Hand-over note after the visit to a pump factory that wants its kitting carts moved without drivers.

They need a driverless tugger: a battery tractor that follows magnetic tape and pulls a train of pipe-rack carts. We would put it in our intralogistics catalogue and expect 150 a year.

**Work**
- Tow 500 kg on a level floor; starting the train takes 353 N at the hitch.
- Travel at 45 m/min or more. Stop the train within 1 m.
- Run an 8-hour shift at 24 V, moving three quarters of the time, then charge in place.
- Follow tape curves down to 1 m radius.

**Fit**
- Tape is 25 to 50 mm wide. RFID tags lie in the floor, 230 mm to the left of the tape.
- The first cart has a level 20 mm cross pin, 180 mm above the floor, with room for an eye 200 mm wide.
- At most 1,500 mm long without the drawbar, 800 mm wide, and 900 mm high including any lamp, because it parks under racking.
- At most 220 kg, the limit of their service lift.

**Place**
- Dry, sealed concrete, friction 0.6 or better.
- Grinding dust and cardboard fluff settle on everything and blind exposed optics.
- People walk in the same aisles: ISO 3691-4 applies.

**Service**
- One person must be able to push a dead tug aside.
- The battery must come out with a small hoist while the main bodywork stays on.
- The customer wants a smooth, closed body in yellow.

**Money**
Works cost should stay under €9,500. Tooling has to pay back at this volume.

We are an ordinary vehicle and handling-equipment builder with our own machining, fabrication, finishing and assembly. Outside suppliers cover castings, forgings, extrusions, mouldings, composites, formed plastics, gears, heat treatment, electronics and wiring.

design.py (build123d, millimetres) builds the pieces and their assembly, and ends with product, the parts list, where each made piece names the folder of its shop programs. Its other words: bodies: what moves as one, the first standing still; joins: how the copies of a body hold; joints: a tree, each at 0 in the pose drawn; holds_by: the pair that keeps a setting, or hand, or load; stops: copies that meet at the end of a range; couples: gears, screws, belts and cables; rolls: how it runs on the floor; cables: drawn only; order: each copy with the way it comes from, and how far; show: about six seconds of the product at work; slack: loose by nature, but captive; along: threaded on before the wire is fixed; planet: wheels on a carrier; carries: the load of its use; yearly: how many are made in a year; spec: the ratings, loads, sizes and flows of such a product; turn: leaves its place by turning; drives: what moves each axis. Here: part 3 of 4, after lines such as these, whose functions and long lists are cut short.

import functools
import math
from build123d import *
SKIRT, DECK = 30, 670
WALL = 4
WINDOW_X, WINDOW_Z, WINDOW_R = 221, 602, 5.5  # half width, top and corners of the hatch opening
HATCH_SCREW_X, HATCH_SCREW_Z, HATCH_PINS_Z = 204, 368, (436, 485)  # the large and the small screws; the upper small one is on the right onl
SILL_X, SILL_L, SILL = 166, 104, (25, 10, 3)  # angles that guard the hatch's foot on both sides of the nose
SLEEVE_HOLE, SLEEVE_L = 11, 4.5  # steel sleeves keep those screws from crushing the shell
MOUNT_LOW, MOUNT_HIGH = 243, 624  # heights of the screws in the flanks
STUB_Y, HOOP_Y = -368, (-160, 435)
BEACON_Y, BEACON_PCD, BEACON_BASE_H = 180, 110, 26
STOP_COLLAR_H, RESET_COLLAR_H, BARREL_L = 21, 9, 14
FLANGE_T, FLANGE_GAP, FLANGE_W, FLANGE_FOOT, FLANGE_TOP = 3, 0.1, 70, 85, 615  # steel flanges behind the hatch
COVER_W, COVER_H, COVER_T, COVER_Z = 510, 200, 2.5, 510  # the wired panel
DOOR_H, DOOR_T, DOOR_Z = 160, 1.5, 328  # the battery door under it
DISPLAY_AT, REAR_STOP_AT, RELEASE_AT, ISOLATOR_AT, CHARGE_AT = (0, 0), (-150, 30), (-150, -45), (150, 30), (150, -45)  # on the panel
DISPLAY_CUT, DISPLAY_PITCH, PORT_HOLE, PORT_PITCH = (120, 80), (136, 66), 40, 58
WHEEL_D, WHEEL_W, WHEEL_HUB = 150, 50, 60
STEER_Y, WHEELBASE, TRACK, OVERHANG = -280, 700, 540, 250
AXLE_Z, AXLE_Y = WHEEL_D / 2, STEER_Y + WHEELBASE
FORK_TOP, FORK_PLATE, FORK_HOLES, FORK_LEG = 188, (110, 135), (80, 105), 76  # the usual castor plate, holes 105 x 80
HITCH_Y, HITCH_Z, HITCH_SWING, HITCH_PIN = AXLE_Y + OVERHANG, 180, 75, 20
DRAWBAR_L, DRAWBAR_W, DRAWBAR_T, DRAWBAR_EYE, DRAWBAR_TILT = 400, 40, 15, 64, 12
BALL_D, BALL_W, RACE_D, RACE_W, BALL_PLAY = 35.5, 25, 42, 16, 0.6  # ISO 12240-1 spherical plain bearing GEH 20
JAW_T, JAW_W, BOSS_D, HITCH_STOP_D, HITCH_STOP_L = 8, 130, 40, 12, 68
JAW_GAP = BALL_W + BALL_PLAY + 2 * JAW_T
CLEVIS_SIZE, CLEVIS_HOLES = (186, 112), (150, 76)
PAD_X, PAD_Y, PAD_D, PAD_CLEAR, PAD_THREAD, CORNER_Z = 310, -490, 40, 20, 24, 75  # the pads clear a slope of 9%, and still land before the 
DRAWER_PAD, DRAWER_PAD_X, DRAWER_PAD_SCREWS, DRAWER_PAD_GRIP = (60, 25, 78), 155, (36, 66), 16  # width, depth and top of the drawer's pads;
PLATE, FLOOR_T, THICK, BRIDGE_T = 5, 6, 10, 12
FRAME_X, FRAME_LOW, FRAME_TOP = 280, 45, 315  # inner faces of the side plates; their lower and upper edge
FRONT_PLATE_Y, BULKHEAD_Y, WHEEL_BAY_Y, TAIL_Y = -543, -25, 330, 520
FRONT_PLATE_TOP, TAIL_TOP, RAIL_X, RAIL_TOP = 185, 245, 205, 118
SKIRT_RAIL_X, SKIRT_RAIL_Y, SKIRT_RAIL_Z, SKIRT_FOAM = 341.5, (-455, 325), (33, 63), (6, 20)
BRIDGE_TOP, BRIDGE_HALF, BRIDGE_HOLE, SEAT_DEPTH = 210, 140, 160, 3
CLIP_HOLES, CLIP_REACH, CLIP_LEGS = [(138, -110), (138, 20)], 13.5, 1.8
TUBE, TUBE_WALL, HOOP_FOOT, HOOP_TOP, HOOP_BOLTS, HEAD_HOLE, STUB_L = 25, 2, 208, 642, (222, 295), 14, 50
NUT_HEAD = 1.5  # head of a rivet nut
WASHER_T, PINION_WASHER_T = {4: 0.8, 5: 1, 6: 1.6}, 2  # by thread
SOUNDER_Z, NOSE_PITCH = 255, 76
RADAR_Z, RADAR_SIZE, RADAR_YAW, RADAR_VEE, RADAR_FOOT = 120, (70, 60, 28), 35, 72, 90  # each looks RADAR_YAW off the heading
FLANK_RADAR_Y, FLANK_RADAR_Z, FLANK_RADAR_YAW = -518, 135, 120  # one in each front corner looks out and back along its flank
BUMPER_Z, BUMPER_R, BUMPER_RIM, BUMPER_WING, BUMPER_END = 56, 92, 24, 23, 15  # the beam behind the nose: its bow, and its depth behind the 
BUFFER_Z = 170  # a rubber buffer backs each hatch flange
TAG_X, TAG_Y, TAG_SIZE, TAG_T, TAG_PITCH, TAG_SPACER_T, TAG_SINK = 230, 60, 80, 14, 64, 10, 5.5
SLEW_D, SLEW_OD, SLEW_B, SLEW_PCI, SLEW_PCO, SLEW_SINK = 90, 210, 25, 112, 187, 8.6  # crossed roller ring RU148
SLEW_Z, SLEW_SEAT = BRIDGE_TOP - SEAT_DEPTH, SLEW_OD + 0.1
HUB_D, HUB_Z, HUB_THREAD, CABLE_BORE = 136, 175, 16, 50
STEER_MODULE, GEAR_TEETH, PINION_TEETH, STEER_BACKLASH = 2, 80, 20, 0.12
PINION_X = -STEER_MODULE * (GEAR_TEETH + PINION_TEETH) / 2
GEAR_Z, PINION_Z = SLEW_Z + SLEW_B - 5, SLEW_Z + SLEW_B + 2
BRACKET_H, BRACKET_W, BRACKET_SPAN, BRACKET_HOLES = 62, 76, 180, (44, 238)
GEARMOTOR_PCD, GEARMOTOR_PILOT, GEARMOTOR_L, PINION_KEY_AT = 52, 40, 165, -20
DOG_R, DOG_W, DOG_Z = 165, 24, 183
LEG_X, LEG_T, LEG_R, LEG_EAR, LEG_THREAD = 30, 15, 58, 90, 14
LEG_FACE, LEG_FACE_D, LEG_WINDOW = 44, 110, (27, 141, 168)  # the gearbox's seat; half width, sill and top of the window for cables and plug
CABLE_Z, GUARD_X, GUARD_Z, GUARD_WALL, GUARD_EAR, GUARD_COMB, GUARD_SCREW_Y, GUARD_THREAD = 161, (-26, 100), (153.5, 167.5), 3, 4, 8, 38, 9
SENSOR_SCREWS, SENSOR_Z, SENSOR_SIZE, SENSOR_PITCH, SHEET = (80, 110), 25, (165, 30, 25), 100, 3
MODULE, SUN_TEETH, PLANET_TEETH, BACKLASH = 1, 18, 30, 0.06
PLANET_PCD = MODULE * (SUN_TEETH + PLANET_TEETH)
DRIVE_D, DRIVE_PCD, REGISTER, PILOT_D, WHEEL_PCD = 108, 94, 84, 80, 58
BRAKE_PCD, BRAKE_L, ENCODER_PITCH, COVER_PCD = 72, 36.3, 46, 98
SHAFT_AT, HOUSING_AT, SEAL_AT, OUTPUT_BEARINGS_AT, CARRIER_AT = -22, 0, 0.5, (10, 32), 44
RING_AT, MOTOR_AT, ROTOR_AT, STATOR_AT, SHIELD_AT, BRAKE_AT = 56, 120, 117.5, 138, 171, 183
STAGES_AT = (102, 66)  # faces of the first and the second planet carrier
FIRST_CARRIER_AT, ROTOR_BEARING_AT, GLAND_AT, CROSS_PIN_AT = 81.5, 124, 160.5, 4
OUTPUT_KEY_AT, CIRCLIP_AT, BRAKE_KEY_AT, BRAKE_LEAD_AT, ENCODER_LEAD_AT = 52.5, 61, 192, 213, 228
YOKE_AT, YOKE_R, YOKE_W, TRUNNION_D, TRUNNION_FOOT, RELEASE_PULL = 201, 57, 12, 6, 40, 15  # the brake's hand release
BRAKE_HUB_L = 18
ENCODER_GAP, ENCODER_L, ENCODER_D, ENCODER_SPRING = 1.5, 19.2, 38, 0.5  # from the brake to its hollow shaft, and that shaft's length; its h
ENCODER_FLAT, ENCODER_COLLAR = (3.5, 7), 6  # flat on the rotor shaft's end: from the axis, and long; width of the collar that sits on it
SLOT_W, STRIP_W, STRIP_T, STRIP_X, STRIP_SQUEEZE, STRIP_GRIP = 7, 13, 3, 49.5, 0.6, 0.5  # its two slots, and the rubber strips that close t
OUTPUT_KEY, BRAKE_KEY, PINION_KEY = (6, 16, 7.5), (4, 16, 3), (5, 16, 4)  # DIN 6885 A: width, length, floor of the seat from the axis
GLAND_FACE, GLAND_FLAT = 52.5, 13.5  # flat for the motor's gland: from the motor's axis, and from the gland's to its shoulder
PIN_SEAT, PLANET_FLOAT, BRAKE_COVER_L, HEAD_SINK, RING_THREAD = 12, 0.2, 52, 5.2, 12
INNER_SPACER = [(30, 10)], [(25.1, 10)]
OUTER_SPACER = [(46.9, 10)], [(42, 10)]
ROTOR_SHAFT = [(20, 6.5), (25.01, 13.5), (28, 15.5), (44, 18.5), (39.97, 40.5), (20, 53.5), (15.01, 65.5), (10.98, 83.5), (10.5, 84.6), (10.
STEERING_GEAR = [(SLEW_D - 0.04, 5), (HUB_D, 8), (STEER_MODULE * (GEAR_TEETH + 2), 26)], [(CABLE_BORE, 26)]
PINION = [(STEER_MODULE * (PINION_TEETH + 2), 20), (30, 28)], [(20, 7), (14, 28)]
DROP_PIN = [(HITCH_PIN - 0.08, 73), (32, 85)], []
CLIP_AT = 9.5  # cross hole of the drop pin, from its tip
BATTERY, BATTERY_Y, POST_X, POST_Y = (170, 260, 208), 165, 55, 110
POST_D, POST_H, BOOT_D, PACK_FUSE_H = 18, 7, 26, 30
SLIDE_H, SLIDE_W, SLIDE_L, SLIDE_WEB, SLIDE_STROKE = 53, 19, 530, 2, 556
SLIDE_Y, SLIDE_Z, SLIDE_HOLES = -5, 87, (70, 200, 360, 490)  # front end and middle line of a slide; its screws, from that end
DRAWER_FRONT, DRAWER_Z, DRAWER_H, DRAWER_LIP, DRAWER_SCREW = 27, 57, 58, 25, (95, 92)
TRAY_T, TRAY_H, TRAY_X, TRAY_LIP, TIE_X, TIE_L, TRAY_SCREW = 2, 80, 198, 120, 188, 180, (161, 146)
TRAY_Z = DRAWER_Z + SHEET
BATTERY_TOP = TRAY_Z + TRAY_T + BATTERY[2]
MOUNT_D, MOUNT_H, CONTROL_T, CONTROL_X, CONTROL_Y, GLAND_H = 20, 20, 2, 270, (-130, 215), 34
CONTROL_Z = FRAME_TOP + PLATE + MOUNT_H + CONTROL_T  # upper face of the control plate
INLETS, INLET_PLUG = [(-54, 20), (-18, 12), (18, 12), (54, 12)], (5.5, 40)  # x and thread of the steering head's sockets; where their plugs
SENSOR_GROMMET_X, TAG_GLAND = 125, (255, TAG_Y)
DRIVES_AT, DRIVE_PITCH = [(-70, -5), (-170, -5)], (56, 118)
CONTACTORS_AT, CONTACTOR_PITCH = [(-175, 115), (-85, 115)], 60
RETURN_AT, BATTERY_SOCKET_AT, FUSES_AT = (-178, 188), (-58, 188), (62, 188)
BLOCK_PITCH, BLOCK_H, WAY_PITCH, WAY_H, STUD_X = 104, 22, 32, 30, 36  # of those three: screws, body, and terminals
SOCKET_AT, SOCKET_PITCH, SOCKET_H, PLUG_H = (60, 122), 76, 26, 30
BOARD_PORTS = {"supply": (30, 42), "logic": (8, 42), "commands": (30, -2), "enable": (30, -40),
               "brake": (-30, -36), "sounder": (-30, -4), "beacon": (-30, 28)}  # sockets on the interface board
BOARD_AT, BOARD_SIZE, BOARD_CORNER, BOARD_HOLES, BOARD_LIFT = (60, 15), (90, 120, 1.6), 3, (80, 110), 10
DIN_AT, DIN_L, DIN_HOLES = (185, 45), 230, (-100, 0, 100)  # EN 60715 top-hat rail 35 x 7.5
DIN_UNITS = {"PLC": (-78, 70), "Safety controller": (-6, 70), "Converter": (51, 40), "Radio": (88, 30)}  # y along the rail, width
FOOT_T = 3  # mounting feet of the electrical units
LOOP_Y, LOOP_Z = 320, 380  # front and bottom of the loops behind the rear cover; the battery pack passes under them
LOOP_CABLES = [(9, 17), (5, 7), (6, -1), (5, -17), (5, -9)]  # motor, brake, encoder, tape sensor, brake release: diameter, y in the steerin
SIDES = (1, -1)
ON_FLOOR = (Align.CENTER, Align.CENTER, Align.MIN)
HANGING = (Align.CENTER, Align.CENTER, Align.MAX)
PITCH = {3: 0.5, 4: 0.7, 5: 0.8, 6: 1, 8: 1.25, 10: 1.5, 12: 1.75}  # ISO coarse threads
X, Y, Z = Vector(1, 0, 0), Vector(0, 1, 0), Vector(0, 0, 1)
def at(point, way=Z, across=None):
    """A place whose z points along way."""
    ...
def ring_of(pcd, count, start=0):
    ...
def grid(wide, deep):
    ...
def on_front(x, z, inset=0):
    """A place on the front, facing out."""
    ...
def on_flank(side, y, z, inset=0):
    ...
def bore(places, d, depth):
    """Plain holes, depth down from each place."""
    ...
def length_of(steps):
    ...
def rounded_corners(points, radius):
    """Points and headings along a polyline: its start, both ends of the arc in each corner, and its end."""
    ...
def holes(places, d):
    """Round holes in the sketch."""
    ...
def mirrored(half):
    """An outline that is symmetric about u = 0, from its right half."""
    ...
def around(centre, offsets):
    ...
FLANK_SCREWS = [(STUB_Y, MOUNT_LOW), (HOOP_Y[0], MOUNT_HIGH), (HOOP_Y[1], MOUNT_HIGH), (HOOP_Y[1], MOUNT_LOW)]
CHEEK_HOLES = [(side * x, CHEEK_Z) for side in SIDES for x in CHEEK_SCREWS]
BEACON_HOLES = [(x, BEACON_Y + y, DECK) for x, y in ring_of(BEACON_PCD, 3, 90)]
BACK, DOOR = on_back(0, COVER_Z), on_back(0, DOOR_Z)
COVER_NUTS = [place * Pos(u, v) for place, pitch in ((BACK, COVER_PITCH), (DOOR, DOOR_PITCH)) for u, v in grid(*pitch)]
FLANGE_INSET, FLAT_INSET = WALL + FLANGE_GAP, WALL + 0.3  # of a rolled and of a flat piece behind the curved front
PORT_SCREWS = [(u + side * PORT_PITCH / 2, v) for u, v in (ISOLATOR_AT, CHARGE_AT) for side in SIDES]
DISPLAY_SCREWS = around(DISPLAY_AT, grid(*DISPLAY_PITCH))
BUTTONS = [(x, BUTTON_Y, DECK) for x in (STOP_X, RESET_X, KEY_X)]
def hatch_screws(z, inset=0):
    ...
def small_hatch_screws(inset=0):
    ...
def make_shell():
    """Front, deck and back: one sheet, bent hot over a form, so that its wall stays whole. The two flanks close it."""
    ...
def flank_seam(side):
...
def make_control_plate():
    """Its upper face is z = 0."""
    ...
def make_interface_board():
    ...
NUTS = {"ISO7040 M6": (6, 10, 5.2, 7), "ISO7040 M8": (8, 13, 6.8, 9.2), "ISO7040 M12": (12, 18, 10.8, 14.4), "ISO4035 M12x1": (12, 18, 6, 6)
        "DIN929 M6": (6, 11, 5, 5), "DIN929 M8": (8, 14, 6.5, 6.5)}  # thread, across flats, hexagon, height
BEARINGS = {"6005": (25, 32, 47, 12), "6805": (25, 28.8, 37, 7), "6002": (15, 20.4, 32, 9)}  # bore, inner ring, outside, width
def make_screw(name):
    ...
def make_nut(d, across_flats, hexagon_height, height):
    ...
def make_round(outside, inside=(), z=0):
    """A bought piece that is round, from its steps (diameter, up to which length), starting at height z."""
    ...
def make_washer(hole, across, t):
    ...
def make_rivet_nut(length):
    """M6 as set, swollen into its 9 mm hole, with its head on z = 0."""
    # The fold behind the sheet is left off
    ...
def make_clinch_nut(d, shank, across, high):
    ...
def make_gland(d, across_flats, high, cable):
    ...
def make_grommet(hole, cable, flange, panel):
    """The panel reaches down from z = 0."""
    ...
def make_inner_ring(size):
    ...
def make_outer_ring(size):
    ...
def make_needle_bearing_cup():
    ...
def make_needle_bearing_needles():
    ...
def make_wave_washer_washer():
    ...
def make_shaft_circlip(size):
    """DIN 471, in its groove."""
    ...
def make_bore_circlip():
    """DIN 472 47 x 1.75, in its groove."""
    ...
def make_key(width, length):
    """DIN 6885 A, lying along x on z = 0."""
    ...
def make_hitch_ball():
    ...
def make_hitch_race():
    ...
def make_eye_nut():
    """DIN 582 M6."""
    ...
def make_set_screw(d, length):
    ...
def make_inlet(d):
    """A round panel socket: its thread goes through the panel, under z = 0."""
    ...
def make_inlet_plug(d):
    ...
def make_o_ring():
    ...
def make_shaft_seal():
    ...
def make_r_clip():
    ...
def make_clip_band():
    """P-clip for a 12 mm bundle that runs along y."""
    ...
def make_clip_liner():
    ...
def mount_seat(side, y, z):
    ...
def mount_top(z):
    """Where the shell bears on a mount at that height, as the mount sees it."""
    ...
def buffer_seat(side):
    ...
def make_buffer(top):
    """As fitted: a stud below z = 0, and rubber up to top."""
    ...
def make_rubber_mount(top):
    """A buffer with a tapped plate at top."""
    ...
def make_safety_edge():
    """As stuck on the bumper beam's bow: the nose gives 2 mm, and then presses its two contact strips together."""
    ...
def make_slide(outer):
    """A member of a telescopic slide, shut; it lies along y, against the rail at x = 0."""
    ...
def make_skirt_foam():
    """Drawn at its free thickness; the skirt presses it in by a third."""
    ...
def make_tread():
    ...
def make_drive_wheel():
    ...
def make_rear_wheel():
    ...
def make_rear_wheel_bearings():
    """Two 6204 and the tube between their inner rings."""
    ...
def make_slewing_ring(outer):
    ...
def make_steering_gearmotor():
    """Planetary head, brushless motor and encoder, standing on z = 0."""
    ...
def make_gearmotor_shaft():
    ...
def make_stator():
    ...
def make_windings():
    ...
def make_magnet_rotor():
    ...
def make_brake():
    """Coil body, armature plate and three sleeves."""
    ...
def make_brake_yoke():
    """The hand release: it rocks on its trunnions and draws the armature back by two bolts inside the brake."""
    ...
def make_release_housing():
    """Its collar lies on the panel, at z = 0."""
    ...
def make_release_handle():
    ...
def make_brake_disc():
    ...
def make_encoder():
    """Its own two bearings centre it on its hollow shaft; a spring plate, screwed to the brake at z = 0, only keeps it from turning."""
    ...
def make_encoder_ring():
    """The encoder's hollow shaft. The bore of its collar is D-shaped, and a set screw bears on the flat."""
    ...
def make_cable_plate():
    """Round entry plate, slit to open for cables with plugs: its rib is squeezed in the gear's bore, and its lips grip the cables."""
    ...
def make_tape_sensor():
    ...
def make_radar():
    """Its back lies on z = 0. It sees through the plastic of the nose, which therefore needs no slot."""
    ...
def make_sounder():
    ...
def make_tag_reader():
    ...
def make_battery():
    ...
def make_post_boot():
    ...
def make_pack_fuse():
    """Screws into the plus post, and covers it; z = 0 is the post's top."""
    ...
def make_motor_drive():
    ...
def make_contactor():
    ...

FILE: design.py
def block_body():
    with BuildPart() as body:
        with BuildSketch():
            RectangleRounded(BLOCK_PITCH + 12, 32, 5)
            holes([(side * BLOCK_PITCH / 2, 0) for side in SIDES], 4.5)
        extrude(amount=FOOT_T)
        Box(90, 32, BLOCK_H, align=ON_FLOOR)
    return body.part


def make_terminal_block():
    """Three ways, each with a terminal at both ends: the fuse block and the return block."""
    with BuildPart() as block:
        add(block_body())
        with GridLocations(WAY_PITCH, 1, 3, 1):
            Box(22, 28, WAY_H, align=ON_FLOOR)
    return block.part


def make_battery_socket():
    with BuildPart() as socket:
        add(block_body())
        with GridLocations(2 * STUD_X, 1, 2, 1):
            Cylinder(7, WAY_H, align=ON_FLOOR)
        with Locations((0, 0, BLOCK_H)):
            Box(40, 24, 12, align=HANGING, mode=Mode.SUBTRACT)
    return socket.part


def make_battery_plug():
    with BuildPart() as plug:
        Box(48, 32, PLUG_H, align=ON_FLOOR)
        Box(40, 24, 10, align=HANGING)
    return plug.part


def make_shell_socket():
    with BuildPart() as socket:
        with BuildSketch():
            RectangleRounded(SOCKET_PITCH + 12, 40, 5)
            holes([(side * SOCKET_PITCH / 2, 0) for side in SIDES], 4.5)
        extrude(amount=FOOT_T)
        Box(62, 40, SOCKET_H, align=ON_FLOOR)
        with Locations((0, 0, SOCKET_H)):
            Box(54, 32, 12, align=HANGING, mode=Mode.SUBTRACT)
    return socket.part


def make_shell_plug():
    with BuildPart() as plug:
        Box(62, 40, PLUG_H, align=ON_FLOOR)
        Box(54, 32, 10, align=HANGING)
    return plug.part


def make_din_rail():
    with BuildPart() as rail:
        with BuildSketch(Plane.XZ):
            Polygon(*mirrored([(13.5, 0), (13.5, 6.5), (17.5, 6.5), (17.5, 7.5), (12.5, 7.5), (12.5, 1)]), align=None)
        extrude(amount=DIN_L / 2, both=True)
        bore([(0, y, 1) for y in DIN_HOLES], 4.5, 1)
    return rail.part


def make_din_unit(width, wide=90, high=60):
    """A housing that snaps onto the rail, with a step along each upper edge."""
    with BuildPart() as unit:
        with BuildSketch(Plane.XZ):
            Polygon(*mirrored([(17.5, 7.5), (17.5, 6.5), (17, 6.5), (17, 6), (18, 4.5), (19, 4.5), (19, 7.5), (wide / 2, 7.5), (wide / 2, high), (wide / 4, high), (wide / 4, high + 10)]), align=None)
        extrude(amount=width / 2, both=True)
    return unit.part


def make_display():
    """Its flange lies behind the cover, under z = 0."""
    with BuildPart() as display:
        Box(DISPLAY_PITCH[0] + 14, DISPLAY_CUT[1] + 16, 30, align=HANGING)
        with BuildSketch():
            RectangleRounded(DISPLAY_CUT[0] - 1, DISPLAY_CUT[1] - 1, 3)
        extrude(amount=4)
        bore(grid(*DISPLAY_PITCH), 4, 9)
    return display.part


def make_port(knob):
    """The isolator with its knob, or the charging socket with its two contacts and its pilot; the flange lies under z = 0."""
    with BuildPart() as port:
        Box(PORT_PITCH + 14, 48, 10, align=HANGING)
        Cylinder(22, 40, align=HANGING)
        Cylinder(PORT_HOLE / 2 - 0.5, 10, align=ON_FLOOR)
        if knob:
            Box(34, 10, 28, align=ON_FLOOR)
        else:
            bore([(side * 8, 0, 10) for side in SIDES], 9, 20)
            bore([(0, -11, 10)], 4, 20)
        bore([(side * PORT_PITCH / 2, 0, 0) for side in SIDES], 4, 10)
    return port.part


def make_operator(collar, high):
    """Front of a 22 mm button: its collar on the panel, and its threaded barrel."""
    return make_round(((22, BARREL_L), (collar, BARREL_L + high)), (), -BARREL_L)


def make_mushroom():
    with BuildPart() as head:
        Cylinder(16, 16, align=ON_FLOOR)
        fillet(head.edges().sort_by(Axis.Z)[-1], 7)
    return head.part


def make_key_switch():
    with BuildPart() as switch:
        add(make_operator(29, 10))
        with BuildSketch(Plane.YZ), Locations((0, 14)):
            RectangleRounded(18, 14, 4)  # the key's bow
        extrude(amount=1.2, both=True)
    return switch.part


def make_contact_block():
    """Fixing collar and contacts, under z = 0."""
    with BuildPart() as block:
        Cylinder(14.5, BARREL_L, align=HANGING)
        with Locations((0, 0, -BARREL_L)):
            Box(20, 28, 28, align=HANGING)
        bore([(0, 0, 0)], 22, BARREL_L)
    return block.part


def make_beacon_base():
    with BuildPart() as base:
        Cylinder(70, BEACON_BASE_H, align=ON_FLOOR)
        with Locations((0, 0, 7)), PolarLocations(70, 8, 5):
            Cylinder(4.5, 10, rotation=(0, 90, 0), mode=Mode.SUBTRACT)  # cable knock-outs
        bore([(x, y, 12) for x, y in ring_of(BEACON_PCD, 3, 90)], 5, 12)
    return base.part


def make_beacon_lens():
    with BuildPart() as lens:
        with BuildSketch(Plane.XZ) as half:
            Polygon((0, 107), (46, 105), (49, 3), (0, 3), (0, 0), (72, 0), (72, 6), (68, 12), (56, 15), (55, 27), (52, 27), (49, 109), (0, 111), align=None)
            fillet([v for v in half.vertices() if v.Y > 100 and v.X > 1], 18)
        revolve(axis=Axis.Z)
    return lens.part


# ======================================================================== where things are
STEER = Pos(0, STEER_Y, 0)
DRIVE = at((0, STEER_Y, AXLE_Z), X, Y)  # z along the traction drive, x to the rear
HITCH = Pos(0, HITCH_Y, HITCH_Z)
CLEVIS = HITCH * Pos(0, 0, BALL_PLAY / 2)  # the ball rests on the lower boss
GEARMOTOR = STEER * Pos(PINION_X, 0, BRIDGE_TOP + BRACKET_H)
PINION_TURN = Rot(0, 0, 180 / PINION_TEETH)  # a gap faces the gear
COVER_BACK = BACK * Pos(0, 0, NUT_HEAD)
COVER_FACE = COVER_BACK * Pos(0, 0, COVER_T)
DOOR_BACK, RELEASE = DOOR * Pos(0, 0, NUT_HEAD), COVER_FACE * Pos(*RELEASE_AT)
FLIP = Rot(180, 0, 0)
SENSOR_Y = STEER_Y - LEG_EAR - 10 - SENSOR_SIZE[1] / 2
GEAR_TOP = GEAR_Z + length_of(STEERING_GEAR)
ENCODER_AT = BRAKE_AT + BRAKE_L
GLAND_Z = CONTROL_Z + GLAND_H
BOARD_Z = CONTROL_Z - CONTROL_T + BOARD_LIFT
PIN_TIP = JAW_GAP / 2 + JAW_T - DROP_PIN[0][0][1]


def on_drive(station, places=((0, 0),)):
    return [DRIVE * Pos(x, y, station) for x, y in places]


def level(z, places, frame=Pos()):
    return [frame * Pos(x, y, z) for x, y in places]


def flipped(places):
    return [place * FLIP for place in places]


def key_place(key, station):
    return at((key[2], 0, station), X, Z)


def on_stages(offset):
    """A place at each of the six planets, offset from its carrier's face."""
    return [DRIVE * Rot(0, 0, angle) * Pos(PLANET_PCD / 2, 0, face + offset) for face in STAGES_AT for angle in (60, 180, 300)]


REAR_AXLES = [at((side * TRACK / 2, AXLE_Y, AXLE_Z), (side, 0, 0)) for side in SIDES]
REAR_HUBS = [axle * Pos(0, 0, -WHEEL_HUB / 2) for axle in REAR_AXLES]
CLIPS = level(BRIDGE_TOP, CLIP_HOLES, STEER * Pos(-CLIP_REACH, 0))
FLANKS = [(side, y, z) for side in SIDES for y, z in FLANK_SCREWS]
POSTS = [at((side * (FRAME_OUT + TUBE / 2), y, HOOP_FOOT), Z, (side, 0, 0)) for y in HOOP_Y for side in SIDES]
HOOP_HOLES = [(side, y, z) for y in HOOP_Y for side in SIDES for z in HOOP_BOLTS]
NOSE_FACE = at((0, FRONT_PLATE_Y, 0), -Y, X)
INLET_PLACES = [at((x, CONTROL_Y[0], GLAND_Z), -Y, Z) for x, _ in INLETS]
RADAR_BRACKET = Pos(0, FRONT_PLATE_Y, RADAR_Z)
HANDS = [Rot(0, 90 - 90 * side, 0) for side in SIDES]  # the same piece serves on the right, upside down
FLANK_BRACKETS = [Pos(side * FRAME_OUT, FLANK_RADAR_Y, FLANK_RADAR_Z) * hand for side, hand in zip(SIDES, HANDS)]
RADARS = [*(RADAR_BRACKET * seat for seat in RADAR_SEATS), *(bracket * FLANK_SEAT * Rot(0, 0, 90 - 90 * side) for side, bracket in zip(SIDES, FLANK_BRACKETS))]
BUMPER = Pos(0, FRONT_PLATE_Y, BUMPER_Z)
BUFFER_TOP = buffer_seat(1).inverse() * on_front(HATCH_SCREW_X, BUFFER_Z, FLANGE_INSET + FLANGE_T)
SLIDES = [Pos(side * RAIL_X, SLIDE_Y, SLIDE_Z) * hand for side, hand in zip(SIDES, HANDS)]
SLOT_SEALS = {side: DRIVE * at((side * STRIP_X, 0, BRAKE_AT), X, Y) for side in SIDES}
SKIRT_RAILS = [at((side * FRAME_OUT, sum(SKIRT_RAIL_Y) / 2, 0), Z, (side, 0, 0)) for side in SIDES]

SET_SCREW = DRIVE * at((ENCODER_FLAT[0] + 4, 0, ROTOR_AT + length_of(ROTOR_SHAFT) - ENCODER_COLLAR / 2), X)
BATTERY_POSTS = [(side * BATTERY[0] / 2 + u * POST_X, BATTERY_Y + POST_Y) for side in SIDES for u in SIDES]  # plus, both ends of the link, minus
OPERATORS = [*(Pos(*p) for p in BUTTONS), COVER_FACE * Pos(*REAR_STOP_AT)]  # stop, reset, key, rear stop
CONTACT_BLOCKS = [place * Pos(0, 0, -panel) for place, panel in zip(OPERATORS, (WALL, WALL, WALL, COVER_T))]
RAIL_FOOT = Pos(*DIN_AT, CONTROL_Z)
TIE_RODS = [(side * TIE_X, BATTERY_Y) for side in SIDES]

# name: standard, places. Screws without a lock nut are set with medium threadlocker, except in plastics and on the covers
SCREWS = {
    "Fork screw": ("ISO4762 M10x16", flipped(level(FORK_TOP - PLATE, [p for side in SIDES for p in around((side * TRACK / 2, AXLE_Y), grid(*FORK_HOLES))]))),
    "Axle bolt": ("ISO4017 M12x90", [axle * Pos(0, 0, WHEEL_HUB / 2 + PLATE) for axle in REAR_AXLES]),
    "Pad screw": ("ISO4762 M8x25", level(CORNER_Z, [(side * PAD_X, PAD_Y) for side in SIDES])),
    "Clevis screw": ("ISO4762 M12x35", [at((x, CLEVIS_Y + THICK, HITCH_Z + z), Y) for x, z in grid(*CLEVIS_HOLES)]),
    "Hitch plate screw": ("ISO4762 M10x20", [at((x, CLEVIS_Y, z), Y) for x, z in HITCH_HOLES]),
    "Drawer pad screw": ("ISO4762 M8x25", [at((x, CLEVIS_Y + DRAWER_PAD_GRIP, z), Y) for x, z in DRAWER_PAD_HOLES]),
    "Hoop screw": ("ISO4762 M8x20", [at((side * (FRAME_OUT + TUBE_WALL), y, z), (side, 0, 0)) for side, y, z in HOOP_HOLES]),
    "Slewing ring screw": ("ISO4762 M8x25", level(SLEW_Z + SLEW_B - SLEW_SINK, OUTER_RING_SCREWS, STEER)),
    "Gear screw": ("ISO4762 M8x60", level(GEAR_TOP, INNER_RING_SCREWS, STEER)),
    "Gearmotor screw": ("ISO4762 M5x12", flipped(level(-PLATE, ring_of(GEARMOTOR_PCD, 4, 45), GEARMOTOR))),
    "Pinion screw": ("ISO4762 M5x12", flipped(level(PINION_Z + PINION[1][0][1] - PINION_WASHER_T, [(PINION_X, 0)], STEER))),
    "Bracket screw": ("ISO4762 M6x16", level(BRIDGE_TOP + PLATE + WASHER_T[6], BRACKET_SCREWS, STEER)),
    "Stop block screw": ("ISO4762 M8x25", level(BRIDGE_TOP, STOP_SCREWS, STEER)),
    "Clip screw": ("ISO4762 M5x12", level(BRIDGE_TOP + CLIP_LEGS, CLIP_HOLES, STEER)),
    "Leg screw": ("ISO4762 M6x25", flipped(on_drive(LEG_X, ring_of(DRIVE_PCD, 6)))),
    "Wheel screw": ("ISO4762 M8x20", flipped(on_drive(-WHEEL_W / 2, ring_of(WHEEL_PCD, 6)))),
    "Gearbox screw": ("ISO4762 M5x16", flipped(on_drive(LEG_FACE + HEAD_SINK, TIE_SCREWS))),
    "Tie screw": ("ISO4762 M5x60", on_drive(BRAKE_AT - HEAD_SINK, TIE_SCREWS)),
    "Brake screw": ("ISO4762 M4x45", on_drive(ENCODER_AT + WASHER_T[4], ring_of(BRAKE_PCD, 3))),
    "Encoder screw": ("ISO4762 M3x6", on_drive(ENCODER_AT + ENCODER_SPRING, ring_of(ENCODER_PITCH, 2, 90))),
    "Brake cover screw": ("ISO4762 M4x60", on_drive(BRAKE_AT + BRAKE_COVER_L, COVER_BOSSES)),
    "Guard screw": ("ISO4762 M4x12", on_drive(LEG_X + LEG_T + GUARD_EAR, GUARD_SCREWS)),
    "Sensor bracket screw": ("ISO4762 M6x14", [at((LEG_X + LEG_T / 2, STEER_Y - LEG_EAR - SHEET, z), -Y) for z in SENSOR_SCREWS]),
    "Tape sensor screw": ("ISO4762 M4x10", level(SENSOR_Z + SENSOR_SIZE[2] + SHEET, [(side * SENSOR_PITCH / 2, SENSOR_Y) for side in SIDES])),
    "Nose unit screw": ("ISO4762 M5x10", level(FOOT_T, NOSE_HOLES, NOSE_FACE)),
    "Radar screw": ("ISO4762 M5x8", [radar * Pos(0, side * NOSE_PITCH / 2, FOOT_T) for radar in RADARS for side in SIDES]),
    "Flank bracket screw": ("ISO4762 M5x10", [bracket * foot for bracket in FLANK_BRACKETS for foot in FLANK_FEET]),
    "Tag reader screw": ("ISO4762 M5x25", flipped(level(FRAME_LOW - TAG_SPACER_T - TAG_T + TAG_SINK, TAG_HOLES))),
    "Slide screw": ("ISO7380 M6x8", [slide * at((-SLIDE_WEB, y, 0), -X) for slide in SLIDES for y in SLIDE_HOLES]),
    "Drawer screw": ("ISO7380 M6x10", [slide * at((SLIDE_WEB - SLIDE_W, y, 0), X) for slide in SLIDES for y in SLIDE_HOLES]),
    "Drawer front screw": ("ISO4762 M8x12", [at((x, HITCH_PLATE_Y - SHEET, z), -Y) for x, z in DRAWER_HOLES]),
    "Tray screw": ("ISO4762 M6x8", level(TRAY_Z + TRAY_T, TRAY_HOLES)),
    "Control plate screw": ("ISO4762 M6x8", level(CONTROL_Z, CONTROL_MOUNTS)),
    "Unit screw": ("ISO4762 M4x8", level(CONTROL_Z + FOOT_T, UNIT_SCREWS)),
    "Rail screw": ("ISO4762 M4x6", level(CONTROL_Z + 1, DIN_SCREWS)),
    "Board screw": ("ISO4762 M3x8", level(BOARD_Z + BOARD_SIZE[2], BOARD_POSTS)),
    "Beacon screw": ("ISO4762 M5x16", flipped(level(DECK - WALL - WASHER_T[5], [p[:2] for p in BEACON_HOLES]))),
    "Flank screw": ("ISO7380 M6x12", [on_flank(*p, -WASHER_T[6]) for p in FLANKS]),
    "Cheek screw": ("ISO7380 M8x16", [on_front(x, z, FLAT_INSET - SLEEVE_L) for x, z in CHEEK_HOLES]),
    "Hatch screw": ("ISO4762 M6x14", hatch_screws(HATCH_SCREW_Z, -WASHER_T[6])),
    "Small hatch screw": ("ISO7380 M3x8", small_hatch_screws()),
    "Cover screw": ("ISO7380 M6x16", [nut * Pos(0, 0, NUT_HEAD + t) for nut, t in zip(COVER_NUTS, [COVER_T] * 4 + [DOOR_T] * 4)]),
    "Panel screw": ("ISO7380 M4x8", level(0, PORT_SCREWS + DISPLAY_SCREWS, COVER_FACE)),
}


def screws(name):
    standard, places = SCREWS[name]
    return [place * make_screw(standard) for place in places]


def under(name, gap):
    """Places beneath the heads of those screws."""
    return [place * Pos(0, 0, -gap) for place in SCREWS[name][1]]


def many(piece, places):
    return [place * piece for place in places]


if __name__ == "__main__":
    big_washer = make_washer(6.4, 18, WASHER_T[6])
    stop_body, contacts = make_operator(33, STOP_COLLAR_H), make_contact_block()
    assembly = Compound(children=[
        Pos(0, 0, FRAME_LOW) * make_floor_plate(),  # Floor plate-1
        *many(make_side_plate(), [Pos(FRAME_X, 0, 0), Pos(-FRAME_OUT, 0, 0)]),  # Side plate
        Pos(0, FRONT_PLATE_Y, 0) * make_front_plate(),  # Front plate-1
        Pos(0, BULKHEAD_Y, 0) * make_bulkhead(),  # Bulkhead-1
        Pos(0, STEER_Y, BRIDGE_Z) * make_bridge(),  # Bridge-1
        *many(make_tail_post(), [at((0, TAIL_Y + THICK / 2, 0), Z, (side, 0, 0)) for side in SIDES]),  # Tail post
        *many(make_skirt_rail(), SKIRT_RAILS),  # Skirt rail
        *many(make_skirt_foam(), [rail * Pos(SKIRT_RAIL_X - FRAME_OUT, 0, SKIRT_RAIL_Z[0] + 3) for rail in SKIRT_RAILS]),  # Skirt foam
        BUMPER * make_bumper_beam(),  # Bumper beam-1
        *many(make_wheel_plate(), [at((side * TRACK / 2, AXLE_Y, FORK_TOP + THICK / 2), (0, 0, side), (side, 0, 0)) for side in SIDES]),  # Wheel plate
        *many(make_mount_lug(), [at((x, y, FRAME_TOP), Z, (x, 0, 0)) for x, y in CONTROL_MOUNTS]),  # Mount lug
        Pos() * make_corner_bracket_left(),  # Left corner bracket-1
        Pos() * make_corner_bracket_right(),  # Right corner bracket-1
        *many(make_nut(*NUTS["DIN929 M8"]), flipped([on_front(x, z, FLAT_INSET + PLATE) for x, z in CHEEK_HOLES])),  # Cheek nut
        *many(make_mount_stub(), [at((side * (FRAME_OUT + TUBE / 2), STUB_Y, MOUNT_LOW - STUB_L / 2), Z, (side, 0, 0)) for side in SIDES]),  # Mount stub
        *many(make_tray_rail(), [Pos(RAIL_X, 0, 0), Pos(-RAIL_X - PLATE, 0, 0)]),  # Tray rail
        *many(make_tip_pad(), level(PAD_CLEAR, [(side * PAD_X, PAD_Y) for side in SIDES])),  # Tip pad
        *screws("Pad screw"),  # Pad screw
        *many(make_hoop_post(), POSTS),  # Hoop post
        *many(make_hoop_beam(), [at((-FRAME_OUT - TUBE, y, HOOP_TOP - TUBE / 2), X, Z) for y in HOOP_Y]),  # Hoop beam
        *screws("Hoop screw"),  # Hoop screw
        *many(make_nut(*NUTS["ISO7040 M8"]), flipped(under("Hoop screw", TUBE_WALL + PLATE))),  # Hoop nut
        *many(make_rivet_nut(12), [mount_seat(*p) * Pos(0, 0, -NUT_HEAD) for p in FLANKS]),  # Mount nut
        *many(make_rubber_mount(mount_top(MOUNT_LOW)), [mount_seat(*p) for p in FLANKS if p[2] == MOUNT_LOW]),  # Lower shell mount
        *many(make_rubber_mount(mount_top(MOUNT_HIGH)), [mount_seat(*p) for p in FLANKS if p[2] == MOUNT_HIGH]),  # Upper shell mount

        *many(make_fork_plate(), level(FORK_TOP - PLATE, [(side * TRACK / 2, AXLE_Y) for side in SIDES])),  # Fork plate
        *many(make_fork_leg(), [at(axle.position + X * x, X, Y) for axle in REAR_AXLES for x in (WHEEL_HUB / 2, -WHEEL_HUB / 2 - PLATE)]),  # Fork leg
        *many(make_rear_wheel(), REAR_HUBS),  # Rear wheel
        *many(make_tread(), REAR_HUBS),  # Rear tread
        *many(make_rear_wheel_bearings(), REAR_HUBS),  # Rear wheel bearings
        *many(make_axle_tube(), REAR_HUBS),  # Axle tube
        *screws("Axle bolt"),  # Axle bolt
        *many(make_nut(*NUTS["ISO7040 M12"]), flipped(under("Axle bolt", WHEEL_HUB + 2 * PLATE))),  # Axle nut
        *screws("Fork screw"),  # Fork screw

        Pos(0, HITCH_PLATE_Y, 0) * make_hitch_plate(),  # Hitch plate-1
        *screws("Hitch plate screw"),  # Hitch plate screw
        *many(make_drawer_pad(), [Pos(side * DRAWER_PAD_X, CLEVIS_Y, 0) for side in SIDES]),  # Drawer pad
        *screws("Drawer pad screw"),  # Drawer pad screw
        at((0, CLEVIS_Y, HITCH_Z), Y, X) * make_clevis_plate(),  # Clevis plate-1
        *many(make_clevis_jaw(), [CLEVIS * Pos(0, 0, z) for z in (-JAW_GAP / 2 - JAW_T, JAW_GAP / 2)]),  # Clevis jaw
        *many(make_jaw_boss(), [CLEVIS * Pos(0, 0, z) for z in (-JAW_GAP / 2, JAW_GAP / 2 - JAW_T)]),  # Jaw boss
        *many(make_hitch_stop(), level(0, HITCH_STOPS, CLEVIS)),  # Hitch stop
        *screws("Clevis screw"),  # Clevis screw
        *many(make_nut(*NUTS["ISO7040 M12"]), flipped(under("Clevis screw", 2 * THICK))),  # Clevis nut
        HITCH * Pos(0, 0, -DRAWBAR_T / 2) * make_drawbar(),  # Drawbar-1
        HITCH * at((0, DRAWBAR_L, 0), X) * make_cross_tube(),  # Cross tube-1
        HITCH * make_hitch_race(),  # Hitch race-1
        HITCH * make_hitch_ball(),  # Hitch ball-1
        CLEVIS * Pos(0, 0, PIN_TIP) * make_drop_pin(),  # Drop pin-1
        CLEVIS * Pos(0, 0, PIN_TIP + CLIP_AT + 2) * make_washer(21, 37, 3),  # Pin washer-1
        CLEVIS * Pos(0, 0, PIN_TIP + CLIP_AT) * make_r_clip(),  # Pin clip-1

        STEER * Pos(0, 0, SLEW_Z) * make_slewing_ring(outer=True),  # Slewing outer ring-1
        STEER * Pos(0, 0, SLEW_Z) * make_slewing_ring(outer=False),  # Slewing inner ring-1
        *screws("Slewing ring screw"),  # Slewing ring screw
        STEER * Pos(0, 0, HUB_Z) * make_carrier_hub(),  # Carrier hub-1
        DRIVE * Pos(0, 0, LEG_X) * make_carrier_leg(),  # Carrier leg-1
        STEER * Pos(0, 0, DOG_Z) * make_steering_dog(),  # Steering dog-1
        STEER * make_cable_guard(),  # Cable guard-1
        *screws("Guard screw"),  # Guard screw
        STEER * Pos(0, 0, GEAR_Z) * make_steering_gear(),  # Steering gear-1
        *screws("Gear screw"),  # Gear screw
        STEER * Pos(0, 0, GEAR_TOP) * make_cable_plate(),  # Cable entry plate-1
        STEER * Pos(PINION_X, 0, BRIDGE_TOP) * make_motor_bracket(),  # Motor bracket-1
        GEARMOTOR * make_steering_gearmotor(),  # Steering gearmotor-1
        GEARMOTOR * PINION_TURN * make_gearmotor_shaft(),  # Gearmotor shaft-1
        GEARMOTOR * PINION_TURN * key_place(PINION_KEY, PINION_KEY_AT) * make_key(*PINION_KEY[:2]),  # Pinion key-1
        STEER * Pos(PINION_X, 0, PINION_Z) * PINION_TURN * make_steering_pinion(),  # Steering pinion-1
        *many(make_washer(5.5, 18, PINION_WASHER_T), under("Pinion screw", PINION_WASHER_T)),  # Pinion washer
        *screws("Pinion screw"),  # Pinion screw
        *screws("Gearmotor screw"),  # Gearmotor screw
        *many(make_washer(6.4, 12, WASHER_T[6]), under("Bracket screw", WASHER_T[6])),  # Bracket washer
        *screws("Bracket screw"),  # Bracket screw
        *many(make_stop_block(), [STEER * Pos(0, 0, BRIDGE_Z) * block for block in STOP_BLOCKS]),  # Stop block
        *screws("Stop block screw"),  # Stop block screw
        *many(make_round(((12, 45),)), level(DOG_Z + THICK + 2, LIMIT_SENSORS, STEER)),  # Limit sensor
        *many(make_nut(*NUTS["ISO4035 M12x1"]), level(BRIDGE_TOP, LIMIT_SENSORS, STEER)),  # Limit sensor nut
        *many(make_clip_band(), CLIPS),  # Cable clip
        *many(make_clip_liner(), CLIPS),  # Clip liner
        *screws("Clip screw"),  # Clip screw
        Pos(0, STEER_Y - LEG_EAR, 0) * make_sensor_bracket(),  # Sensor bracket-1
        Pos(0, SENSOR_Y, SENSOR_Z + SENSOR_SIZE[2]) * make_tape_sensor(),  # Tape sensor-1
        *screws("Sensor bracket screw"),  # Sensor bracket screw
        *screws("Tape sensor screw"),  # Tape sensor screw

        DRIVE * make_drive_wheel(),  # Drive wheel-1
        DRIVE * Pos(0, 0, -WHEEL_HUB / 2) * make_tread(),  # Drive tread-1
        *screws("Wheel screw"),  # Wheel screw
        *many(make_output_shaft(), on_drive(SHAFT_AT)),  # Output shaft
        *many(make_bearing_housing(), on_drive(HOUSING_AT)),  # Bearing housing
        *screws("Leg screw"),  # Leg screw
        *many(make_shaft_seal(), on_drive(SEAL_AT)),  # Shaft seal
        *many(make_bore_circlip(), on_drive(OUTPUT_BEARINGS_AT[0] - 1.75)),  # Bore circlip
        *many(make_inner_ring("6005"), [DRIVE * Pos(0, 0, station) for station in OUTPUT_BEARINGS_AT]),  # Output bearing inner
        *many(make_outer_ring("6005"), [DRIVE * Pos(0, 0, station) for station in OUTPUT_BEARINGS_AT]),  # Output bearing outer
        *many(make_inner_spacer(), on_drive(OUTPUT_BEARINGS_AT[1] - length_of(INNER_SPACER))),  # Inner spacer
        *many(make_outer_spacer(), on_drive(OUTPUT_BEARINGS_AT[1] - length_of(OUTER_SPACER))),  # Outer spacer
        DRIVE * key_place(OUTPUT_KEY, OUTPUT_KEY_AT) * make_key(*OUTPUT_KEY[:2]),  # Output key-1
        *many(make_output_carrier(), on_drive(CARRIER_AT)),  # Output carrier
        *many(make_shaft_circlip(22), on_drive(CIRCLIP_AT)),  # Shaft circlip
        *many(make_first_carrier(), on_drive(FIRST_CARRIER_AT)),  # First carrier
        *many(make_sun_gear(), [DRIVE * Pos(0, 0, face - 6) for face in STAGES_AT]),  # Sun gear
        *many(make_round(((4, 18),)), [DRIVE * at((-9, 0, hub + CROSS_PIN_AT), X) for hub in (ROTOR_AT, FIRST_CARRIER_AT)]),  # Cross pin
        *many(make_planet_gear(), [place * Rot(0, 0, 180 / PLANET_TEETH) for place in on_stages(PLANET_FLOAT)]),  # Planet gear
        *many(make_needle_bearing_cup(), on_stages(PLANET_FLOAT + 2)),  # Needle cup
        *many(make_needle_bearing_needles(), on_stages(PLANET_FLOAT + 2)),  # Needle cage
        *many(make_planet_pin(), on_stages(-PIN_SEAT)),  # Planet pin
        *many(make_ring_gear(), on_drive(RING_AT)),  # Ring gear
        *screws("Gearbox screw"),  # Gearbox screw
        *many(make_o_ring(), [DRIVE * Pos(0, 0, station + 3) for station in (RING_AT, MOTOR_AT)]),  # O-ring
        *many(make_motor_housing(), on_drive(MOTOR_AT)),  # Motor housing
        *many(make_stator(), on_drive(STATOR_AT)),  # Traction stator
        *many(make_windings(), on_drive(STATOR_AT)),  # Traction windings
        *many(make_magnet_rotor(), on_drive(STATOR_AT)),  # Traction rotor
        *many(make_rotor_shaft(), on_drive(ROTOR_AT)),  # Rotor shaft
        *many(make_inner_ring("6805"), on_drive(ROTOR_BEARING_AT)),  # Front motor bearing inner
        *many(make_outer_ring("6805"), on_drive(ROTOR_BEARING_AT)),  # Front motor bearing outer
        *many(make_inner_ring("6002"), on_drive(SHIELD_AT)),  # Rear motor bearing inner
        *many(make_outer_ring("6002"), on_drive(SHIELD_AT)),  # Rear motor bearing outer
        *many(make_wave_washer_washer(), on_drive(SHIELD_AT + BEARINGS["6002"][3])),  # Wave washer
        *many(make_end_shield(), on_drive(SHIELD_AT)),  # End shield
        *screws("Tie screw"),  # Tie screw
        DRIVE * key_place(BRAKE_KEY, BRAKE_KEY_AT) * make_key(*BRAKE_KEY[:2]),  # Brake key-1
        *many(make_brake(), on_drive(BRAKE_AT)),  # Brake
        *many(make_brake_disc(), on_drive(BRAKE_AT)),  # Brake disc
        *many(make_shaft_circlip(11), on_drive(BRAKE_AT + BRAKE_HUB_L)),  # Brake circlip
        *many(make_brake_yoke(), on_drive(YOKE_AT)),  # Brake yoke
        *many(make_washer(4.3, 9, WASHER_T[4]), under("Brake screw", WASHER_T[4])),  # Brake washer
        *screws("Brake screw"),  # Brake screw
        *many(make_encoder(), on_drive(ENCODER_AT)),  # Encoder
        *many(make_encoder_ring(), on_drive(ENCODER_AT + ENCODER_GAP)),  # Encoder ring
        SET_SCREW * make_set_screw(3, 4),  # Encoder set screw-1
        *screws("Encoder screw"),  # Encoder screw
        *many(make_cover_gasket(), on_drive(BRAKE_AT)),  # Cover gasket
        SLOT_SEALS[1] * make_lead_seal(),  # Lead seal-1
        SLOT_SEALS[-1] * make_trunnion_seal(),  # Trunnion seal-1
        *many(make_brake_cover(), on_drive(BRAKE_AT)),  # Brake cover
        *screws("Brake cover screw"),  # Brake cover screw
        DRIVE * at((GLAND_FACE, 0, GLAND_AT), X, Y) * make_gland(16, 19, 25, 9.2),  # Motor gland-1

        RADAR_BRACKET * make_radar_bracket(),  # Radar bracket-1
        *many(make_radar(), RADARS),  # Safety radar
        *screws("Radar screw"),  # Radar screw
        *many(make_flank_bracket(), FLANK_BRACKETS),  # Flank bracket
        *screws("Flank bracket screw"),  # Flank bracket screw
        BUMPER * make_safety_edge(),  # Safety edge-1
        *many(make_buffer(BUFFER_TOP), [buffer_seat(side) for side in SIDES]),  # Hatch buffer
        NOSE_FACE * Pos(0, SOUNDER_Z) * make_sounder(),  # Sounder-1
        *screws("Nose unit screw"),  # Nose unit screw
        Pos(TAG_X, TAG_Y, FRAME_LOW - TAG_SPACER_T) * make_tag_spacer(),  # Tag spacer-1
        Pos(TAG_X, TAG_Y, FRAME_LOW - TAG_SPACER_T - TAG_T) * make_tag_reader(),  # Tag reader-1
        *screws("Tag reader screw"),  # Tag reader screw
        Pos(TAG_X, TAG_Y, FLOOR_TOP) * make_gland(12, 15, 22, 6.2),  # Floor gland-1

        *many(make_slide(outer=True), SLIDES),  # Slide outer
        *many(make_slide(outer=False), SLIDES),  # Slide inner
        *screws("Slide screw"),  # Slide screw
        Pos(0, 0, DRAWER_Z) * make_battery_drawer(),  # Battery drawer-1
        *many(make_clinch_nut(6, 8.7, 11, 4), flipped(under("Drawer screw", SLIDE_WEB + SHEET) + level(DRAWER_Z, TRAY_HOLES))),  # Drawer nut
        *screws("Drawer screw"),  # Drawer screw
        *screws("Drawer front screw"),  # Drawer front screw
        Pos(0, BATTERY_Y, TRAY_Z) * make_battery_tray(),  # Battery tray-1
        *many(make_clinch_nut(6, 8.7, 11, 4), flipped(level(TRAY_Z + TRAY_H - TRAY_T, TIE_RODS))),  # Tray nut
        *many(make_battery(), level(TRAY_Z + TRAY_T, [(side * BATTERY[0] / 2, BATTERY_Y) for side in SIDES])),  # Battery
        Pos(*BATTERY_POSTS[0], BATTERY_TOP + POST_H) * make_pack_fuse(),  # Pack fuse-1
        *many(make_post_boot(), level(BATTERY_TOP, BATTERY_POSTS[1:])),  # Post boot
        at((-TRAY_X, BATTERY_Y, BATTERY_TOP + TUBE / 2), X, Z) * make_battery_clamp(),  # Battery clamp-1
        *many(make_round(((6, TIE_L),), (), -TIE_L), level(BATTERY_TOP + TUBE + 8, TIE_RODS)),  # Tie rod
        *many(make_eye_nut(), level(BATTERY_TOP + TUBE, TIE_RODS)),  # Tie rod nut
        *screws("Tray screw"),  # Tray screw

        *many(make_rubber_mount(Pos(0, 0, MOUNT_H)), level(FRAME_TOP + PLATE, CONTROL_MOUNTS)),  # Control mount
        *many(make_nut(*NUTS["ISO7040 M6"]), flipped(level(FRAME_TOP, CONTROL_MOUNTS))),  # Lug nut
        Pos(0, 0, CONTROL_Z) * make_control_plate(),  # Control plate-1
        *screws("Control plate screw"),  # Control plate screw
        *many(make_clinch_nut(4, 5.4, 7.9, 2), flipped(level(CONTROL_Z - CONTROL_T, UNIT_SCREWS + DIN_SCREWS))),  # Clinch nut
        *many(make_round(((4.2, BOARD_LIFT),), ((3, BOARD_LIFT),)), level(CONTROL_Z - CONTROL_T, BOARD_POSTS)),  # Board standoff
        Pos(*BOARD_AT, BOARD_Z) * make_interface_board(),  # Interface board-1
        *screws("Board screw"),  # Board screw
        *many(make_motor_drive(), level(CONTROL_Z, DRIVES_AT)),  # Motor drive
        *many(make_contactor(), level(CONTROL_Z, CONTACTORS_AT)),  # Contactor
        Pos(*FUSES_AT, CONTROL_Z) * make_terminal_block(),  # Fuse block-1
        Pos(*RETURN_AT, CONTROL_Z) * make_terminal_block(),  # Return block-1
        Pos(*BATTERY_SOCKET_AT, CONTROL_Z) * make_battery_socket(),  # Battery socket-1
        Pos(*BATTERY_SOCKET_AT, CONTROL_Z + BLOCK_H) * make_battery_plug(),  # Battery plug-1
        Pos(*SOCKET_AT, CONTROL_Z) * make_shell_socket(),  # Shell socket-1
        Pos(*SOCKET_AT, CONTROL_Z + SOCKET_H) * make_shell_plug(),  # Shell plug-1
        *screws("Unit screw"),  # Unit screw
        RAIL_FOOT * make_din_rail(),  # Mounting rail-1
        *screws("Rail screw"),  # Rail screw
        RAIL_FOOT * Pos(0, DIN_UNITS["PLC"][0]) * make_din_unit(DIN_UNITS["PLC"][1]),  # PLC-1
        RAIL_FOOT * Pos(0, DIN_UNITS["Safety controller"][0]) * make_din_unit(DIN_UNITS["Safety controller"][1]),  # Safety controller-1
        RAIL_FOOT * Pos(0, DIN_UNITS["Converter"][0]) * make_din_unit(DIN_UNITS["Converter"][1]),  # Converter-1
        RAIL_FOOT * Pos(0, DIN_UNITS["Radio"][0]) * make_din_unit(DIN_UNITS["Radio"][1]),  # Radio-1
        INLET_PLACES[0] * make_inlet(INLETS[0][1]),  # Motor socket-1
        INLET_PLACES[0] * make_inlet_plug(INLETS[0][1]),  # Motor plug-1
        *many(make_inlet(INLETS[1][1]), INLET_PLACES[1:]),  # Signal socket
        *many(make_inlet_plug(INLETS[1][1]), INLET_PLACES[1:]),  # Signal plug
        Pos(*TAG_GLAND, CONTROL_Z) * make_gland(12, 15, 22, 6.2),  # Signal gland-1
        INLET_PLACES[0] * Pos(0, 0, -CONTROL_T) * FLIP * make_nut(20, 26, 5, 5),  # Motor socket nut-1
        *many(make_nut(12, 17, 5, 5), [place * Pos(0, 0, -CONTROL_T) * FLIP for place in (*INLET_PLACES[1:], Pos(*TAG_GLAND, CONTROL_Z))]),  # Signal gland nut
        at((SENSOR_GROMMET_X, CONTROL_Y[0], GLAND_Z), -Y) * make_grommet(25, 19, 31, CONTROL_T),  # Sensor grommet-1

        Pos() * make_shell(),  # Shell-1
        flank_seam(1) * make_left_flank(),  # Left flank-1
        flank_seam(-1) * make_right_flank(),  # Right flank-1
        *many(make_hatch_flange(), [Pos(side * HATCH_SCREW_X, 0) for side in SIDES]),  # Hatch flange
        *many(make_nut(*NUTS["DIN929 M6"]), flipped(hatch_screws(HATCH_SCREW_Z, FLANGE_INSET + FLANGE_T))),  # Hatch nut
        on_front(0, WINDOW_Z, FLAT_INSET + 0.1 + FLANGE_T / 2) * make_hatch_ledge(),  # Hatch ledge-1
        Pos() * make_hatch(),  # Hatch-1
        *many(make_hatch_sill(), [on_front(side * SILL_X, SKIRT, FLAT_INSET + SILL[2]) * Pos(0, -SILL[2] - 0.3) for side in SIDES]),  # Hatch sill
        *many(big_washer, under("Flank screw", WASHER_T[6])),  # Flank washer
        *screws("Flank screw"),  # Flank screw
        *many(make_washer(8.2, 10, SLEEVE_L), under("Cheek screw", SLEEVE_L)),  # Cheek sleeve
        *screws("Cheek screw"),  # Cheek screw
        *many(big_washer, under("Hatch screw", WASHER_T[6])),  # Hatch washer
        *screws("Hatch screw"),  # Hatch screw
        *screws("Small hatch screw"),  # Small hatch screw
        Pos(0, BEACON_Y, DECK) * make_beacon_base(),  # Beacon base-1
        Pos(0, BEACON_Y, DECK + BEACON_BASE_H) * make_beacon_lens(),  # Beacon lens-1
        *many(make_washer(5.3, 10, WASHER_T[5]), under("Beacon screw", WASHER_T[5])),  # Beacon washer
        *screws("Beacon screw"),  # Beacon screw
        *many(stop_body, OPERATORS[::3]),  # Stop button
        *many(make_mushroom(), [place * Pos(0, 0, STOP_COLLAR_H) for place in OPERATORS[::3]]),  # Stop button head
        OPERATORS[1] * make_operator(29, RESET_COLLAR_H),  # Reset button-1
        OPERATORS[1] * make_round(((23, 6),), (), RESET_COLLAR_H),  # Reset button cap-1
        OPERATORS[2] * make_key_switch(),  # Key switch-1
        *many(contacts, CONTACT_BLOCKS),  # Contact block
        *many(make_rivet_nut(14), COVER_NUTS),  # Cover nut
        COVER_BACK * make_rear_cover(),  # Rear cover-1
        DOOR_BACK * make_battery_door(),  # Battery door-1
        *screws("Cover screw"),  # Cover screw
        COVER_BACK * Pos(*DISPLAY_AT) * make_display(),  # Display-1
        COVER_BACK * Pos(*ISOLATOR_AT) * make_port(knob=True),  # Isolator-1
        COVER_BACK * Pos(*CHARGE_AT) * make_port(knob=False),  # Charging socket-1
        COVER_BACK * Pos(*CHARGE_AT) * make_round(((PORT_HOLE - 1, 3),), (), 10),  # Charging lid-1
        RELEASE * make_release_housing(),  # Release housing-1
        RELEASE * make_release_handle(),  # Release handle-1
        RELEASE * Pos(0, 0, -COVER_T) * FLIP * make_nut(22, 27, 5, 5),  # Release nut-1
        *screws("Panel screw"),  # Panel screw
    ])


# ======================================================================== product
def copies(name, *numbers):
    """Names of the copies with those numbers; of all of them for a screw, else of the first."""
    return [f"{name}-{n}" for n in numbers or range(1, len(SCREWS[name][1]) + 1 if name in SCREWS else 2)]


def each(name, count):
    return copies(name, *range(1, count + 1))


def firsts(*names):
    return [copy for name in names for copy in copies(name)]


def made(name, material, finish):
    return {name: {"folder": name.lower().replace(" ", "_"), "material": material, "finish": finish}}


def bought(name, sold_as, material=None, finish=None, grams=None, threads=None, flexible=False):
    more = {"material": material, "finish": finish, "grams": grams, "threads": threads, "flexible": flexible}
    return {name: {"bought": sold_as, **{key: value for key, value in more.items() if value}}}


def thread(d, start, end, male=False, pitch=None):
    return {"male": male, "d": d, "pitch": pitch or PITCH[d], "from": list(start), "to": list(end)}


def threads_at(places, d, z0, z1):
    return [thread(d, (x, y, z0), (x, y, z1)) for x, y in places]


def mount_threads(top):
    return [thread(6, (0, 0, 0), (0, 0, -18), male=True), thread(6, top.position, (top * Pos(0, 0, -8)).position)]


def put(names, way, travel):
    return {"put": [names] if isinstance(names, str) else list(names), "from": [round(v, 5) for v in way], "travel": travel}


def put_along(name, places, travel, numbers=None):
    """Steps that bring each copy in along its own z."""
    steps = {}
    for n in numbers or range(1, len(places) + 1):
        steps.setdefault(tuple(round(v, 5) + 0 for v in places[n - 1].z_axis.direction), []).append(f"{name}-{n}")
    return [put(names, way, travel) for way, names in steps.items()]


def screw_in(name, *numbers):
    standard, places = SCREWS[name]
    return put_along(name, places, int(standard.split("x")[1]) + 12, numbers)


def group(name, first, *steps):
    return {"group": name, "steps": [{"put": [first] if isinstance(first, str) else first}, *steps]}


def bearing(name, n=1):
    return [f"{name} inner-{n}", f"{name} outer-{n}"]


def hinge(name, on, moves, point, axis, swing=None):
    return {"name": name, "type": "hinge", "on": on, "moves": moves, "at": list(point), "axis": list(axis), **({"range": [-swing, swing]} if swing else {})}


def planet_steps(numbers):
    return [*(step for n in numbers for step in (group(f"planet {n}", f"Planet gear-{n}", put([f"Needle cup-{n}", f"Needle cage-{n}"], X, 20)), put(f"@planet {n}", X, 70))),
            put(copies("Planet pin", *numbers), X, 70)]


def castor_steps(n):
    out = X * SIDES[n - 1]
    return [group(f"rear wheel {n}", [f"Rear wheel-{n}", f"Rear tread-{n}", f"Rear wheel bearings-{n}"], put(f"Axle tube-{n}", out, 70)),
            group(f"castor {n}", f"Fork plate-{n}", put(copies("Fork leg", 2 * n - 1, 2 * n), -Z, 20), put(f"@rear wheel {n}", -Z, 110), *screw_in("Axle bolt", n), put(f"Axle nut-{n}", -out, 30)), put(f"@castor {n}", -Z, 200)]


def cable(d, colour, *corners):
    """A cable along corners, rounded to four diameters. A corner is a point on the frame, or (body, point)."""
    bodies, points = zip(*(c if isinstance(c[0], str) else ("frame", c) for c in map(tuple, corners)))
    through = []
    for k, (point, way) in enumerate(rounded_corners(points, 4 * d)):
        if not through or (point - Vector(through[-1][1])).length > 1:
            through.append([bodies[(k + 1) // 2], [round(v, 2) for v in point], [round(v, 4) for v in way]])
    return {"d": d, "finish": f"{colour} plastic", "through": through}


def down_to(terminal, z):
    return (*terminal[:2], z), terminal


def jumper(d, colour, a, b, z):
    """From one terminal up to height z, across, and down to the other."""
    return cable(d, colour, a, (*a[:2], z), *down_to(b, z))


def over_wheel(n, start):
    """Along the guard and up the hollow steering axis."""
    y = STEER_Y + LOOP_CABLES[n][1]
    return [("steering head", p) for p in (*start, (0, y, CABLE_Z), (0, y, GEAR_TOP + 70))]


def through_axis(n, colour, start, turn, terminal, z):
    """From a unit on the steering head, into line with the guard at x = turn, and in a loop to its plug; and on from its socket to its terminal."""
    (d, y), (x, _), wall = LOOP_CABLES[n], INLETS[n], CONTROL_Y[0]
    loop = [(x / 3, STEER_Y - 50 + y, 520), (x, STEER_Y + 70, 520), (x, STEER_Y + 70, GLAND_Z), (x, wall - INLET_PLUG[1], GLAND_Z)]
    return [cable(d, colour, *over_wheel(n, [*start, (turn, STEER_Y + y, CABLE_Z)]), *loop),
            cable(d, colour, (x, wall + 8, GLAND_Z), (x, wall + 44, GLAND_Z), (x, wall + 44, z), *down_to(terminal, z))]


def release_cable():
    """A Bowden cable: the sheath runs from its stop in the guard to the handle's housing, and the wire in it from the brake's lever to the handle."""
    (d, y), end = LOOP_CABLES[4], RELEASE * Pos(0, 0, -60)
    stop = (GUARD_X[1] - GUARD_COMB / 2, STEER_Y + y, CABLE_Z)
    clear = (end * Pos(0, 0, -130)).position
    sheath = cable(d, "black", *over_wheel(4, [stop]), (35, STEER_Y - 30, 555), (110, STEER_Y + 150, 570), (110, clear.Y - 60, 570), clear, end.position)
    lever, stem = ["brake yoke", [YOKE_AT - 4, *stop[1:]], list(-X)], ["release handle", list((end * Pos(0, 0, 15)).position), list(BACK_WAY)]
    return [sheath, {"d": 2, "finish": "steel", "through": [lever, *sheath["through"], stem]}]


def through_grommet(d, colour, start, u, v, terminal, z):
    x, height = SENSOR_GROMMET_X + 3.5 * u, GLAND_Z + 3.5 * v
    return cable(d, colour, *start, (x, CONTROL_Y[0] - 45, height), (x, CONTROL_Y[0] + 28 - 4 * v, height), (x, CONTROL_Y[0] + 28 - 4 * v, z), *down_to(terminal, z))


def from_shell(d, colour, place, depth, terminal, z):
    """From the back of a unit in the deck to the shell's plug."""
    start, clear = (place * Pos(0, 0, -depth)).position, (place * Pos(0, 0, -depth - 8 * d)).position
    return cable(d, colour, start, clear, *down_to(terminal, z))


def from_cover(d, colour, spot, depth, lane, terminal, z):
    """From the back of a unit in the rear cover, through a hanging loop at x = lane that lets the cover be set aside."""
    start, clear = ((COVER_BACK * Pos(*spot, -behind)).position for behind in (depth, depth + 5 * d))
    return cable(d, colour, start, clear, (lane, clear.Y, LOOP_Z), (lane, LOOP_Y, LOOP_Z), (lane, LOOP_Y, z), *down_to(terminal, z))


def terminal(centre, u, v, high):
    return centre[0] + u, centre[1] + v, CONTROL_Z + high


def fuse(name, end):
    return terminal(FUSES_AT, WAY_PITCH * {"main": -1, "charging": 0, "logic": 1}[name], {"in": 9, "out": -9}[end], WAY_H)


def return_port(way, end):
    return terminal(RETURN_AT, WAY_PITCH * way, 9 * end, WAY_H)


def drive_port(n, row, u):
    return terminal(DRIVES_AT[n], u, {"motor": -25, "signals": 8, "supply": 40}[row], 45)


def din_port(name, side, v=0):
    return terminal(DIN_AT, side * 34, DIN_UNITS[name][0] + v, 60)


def board_port(name):
    return *around(BOARD_AT, [BOARD_PORTS[name]])[0], BOARD_Z + BOARD_SIZE[2]
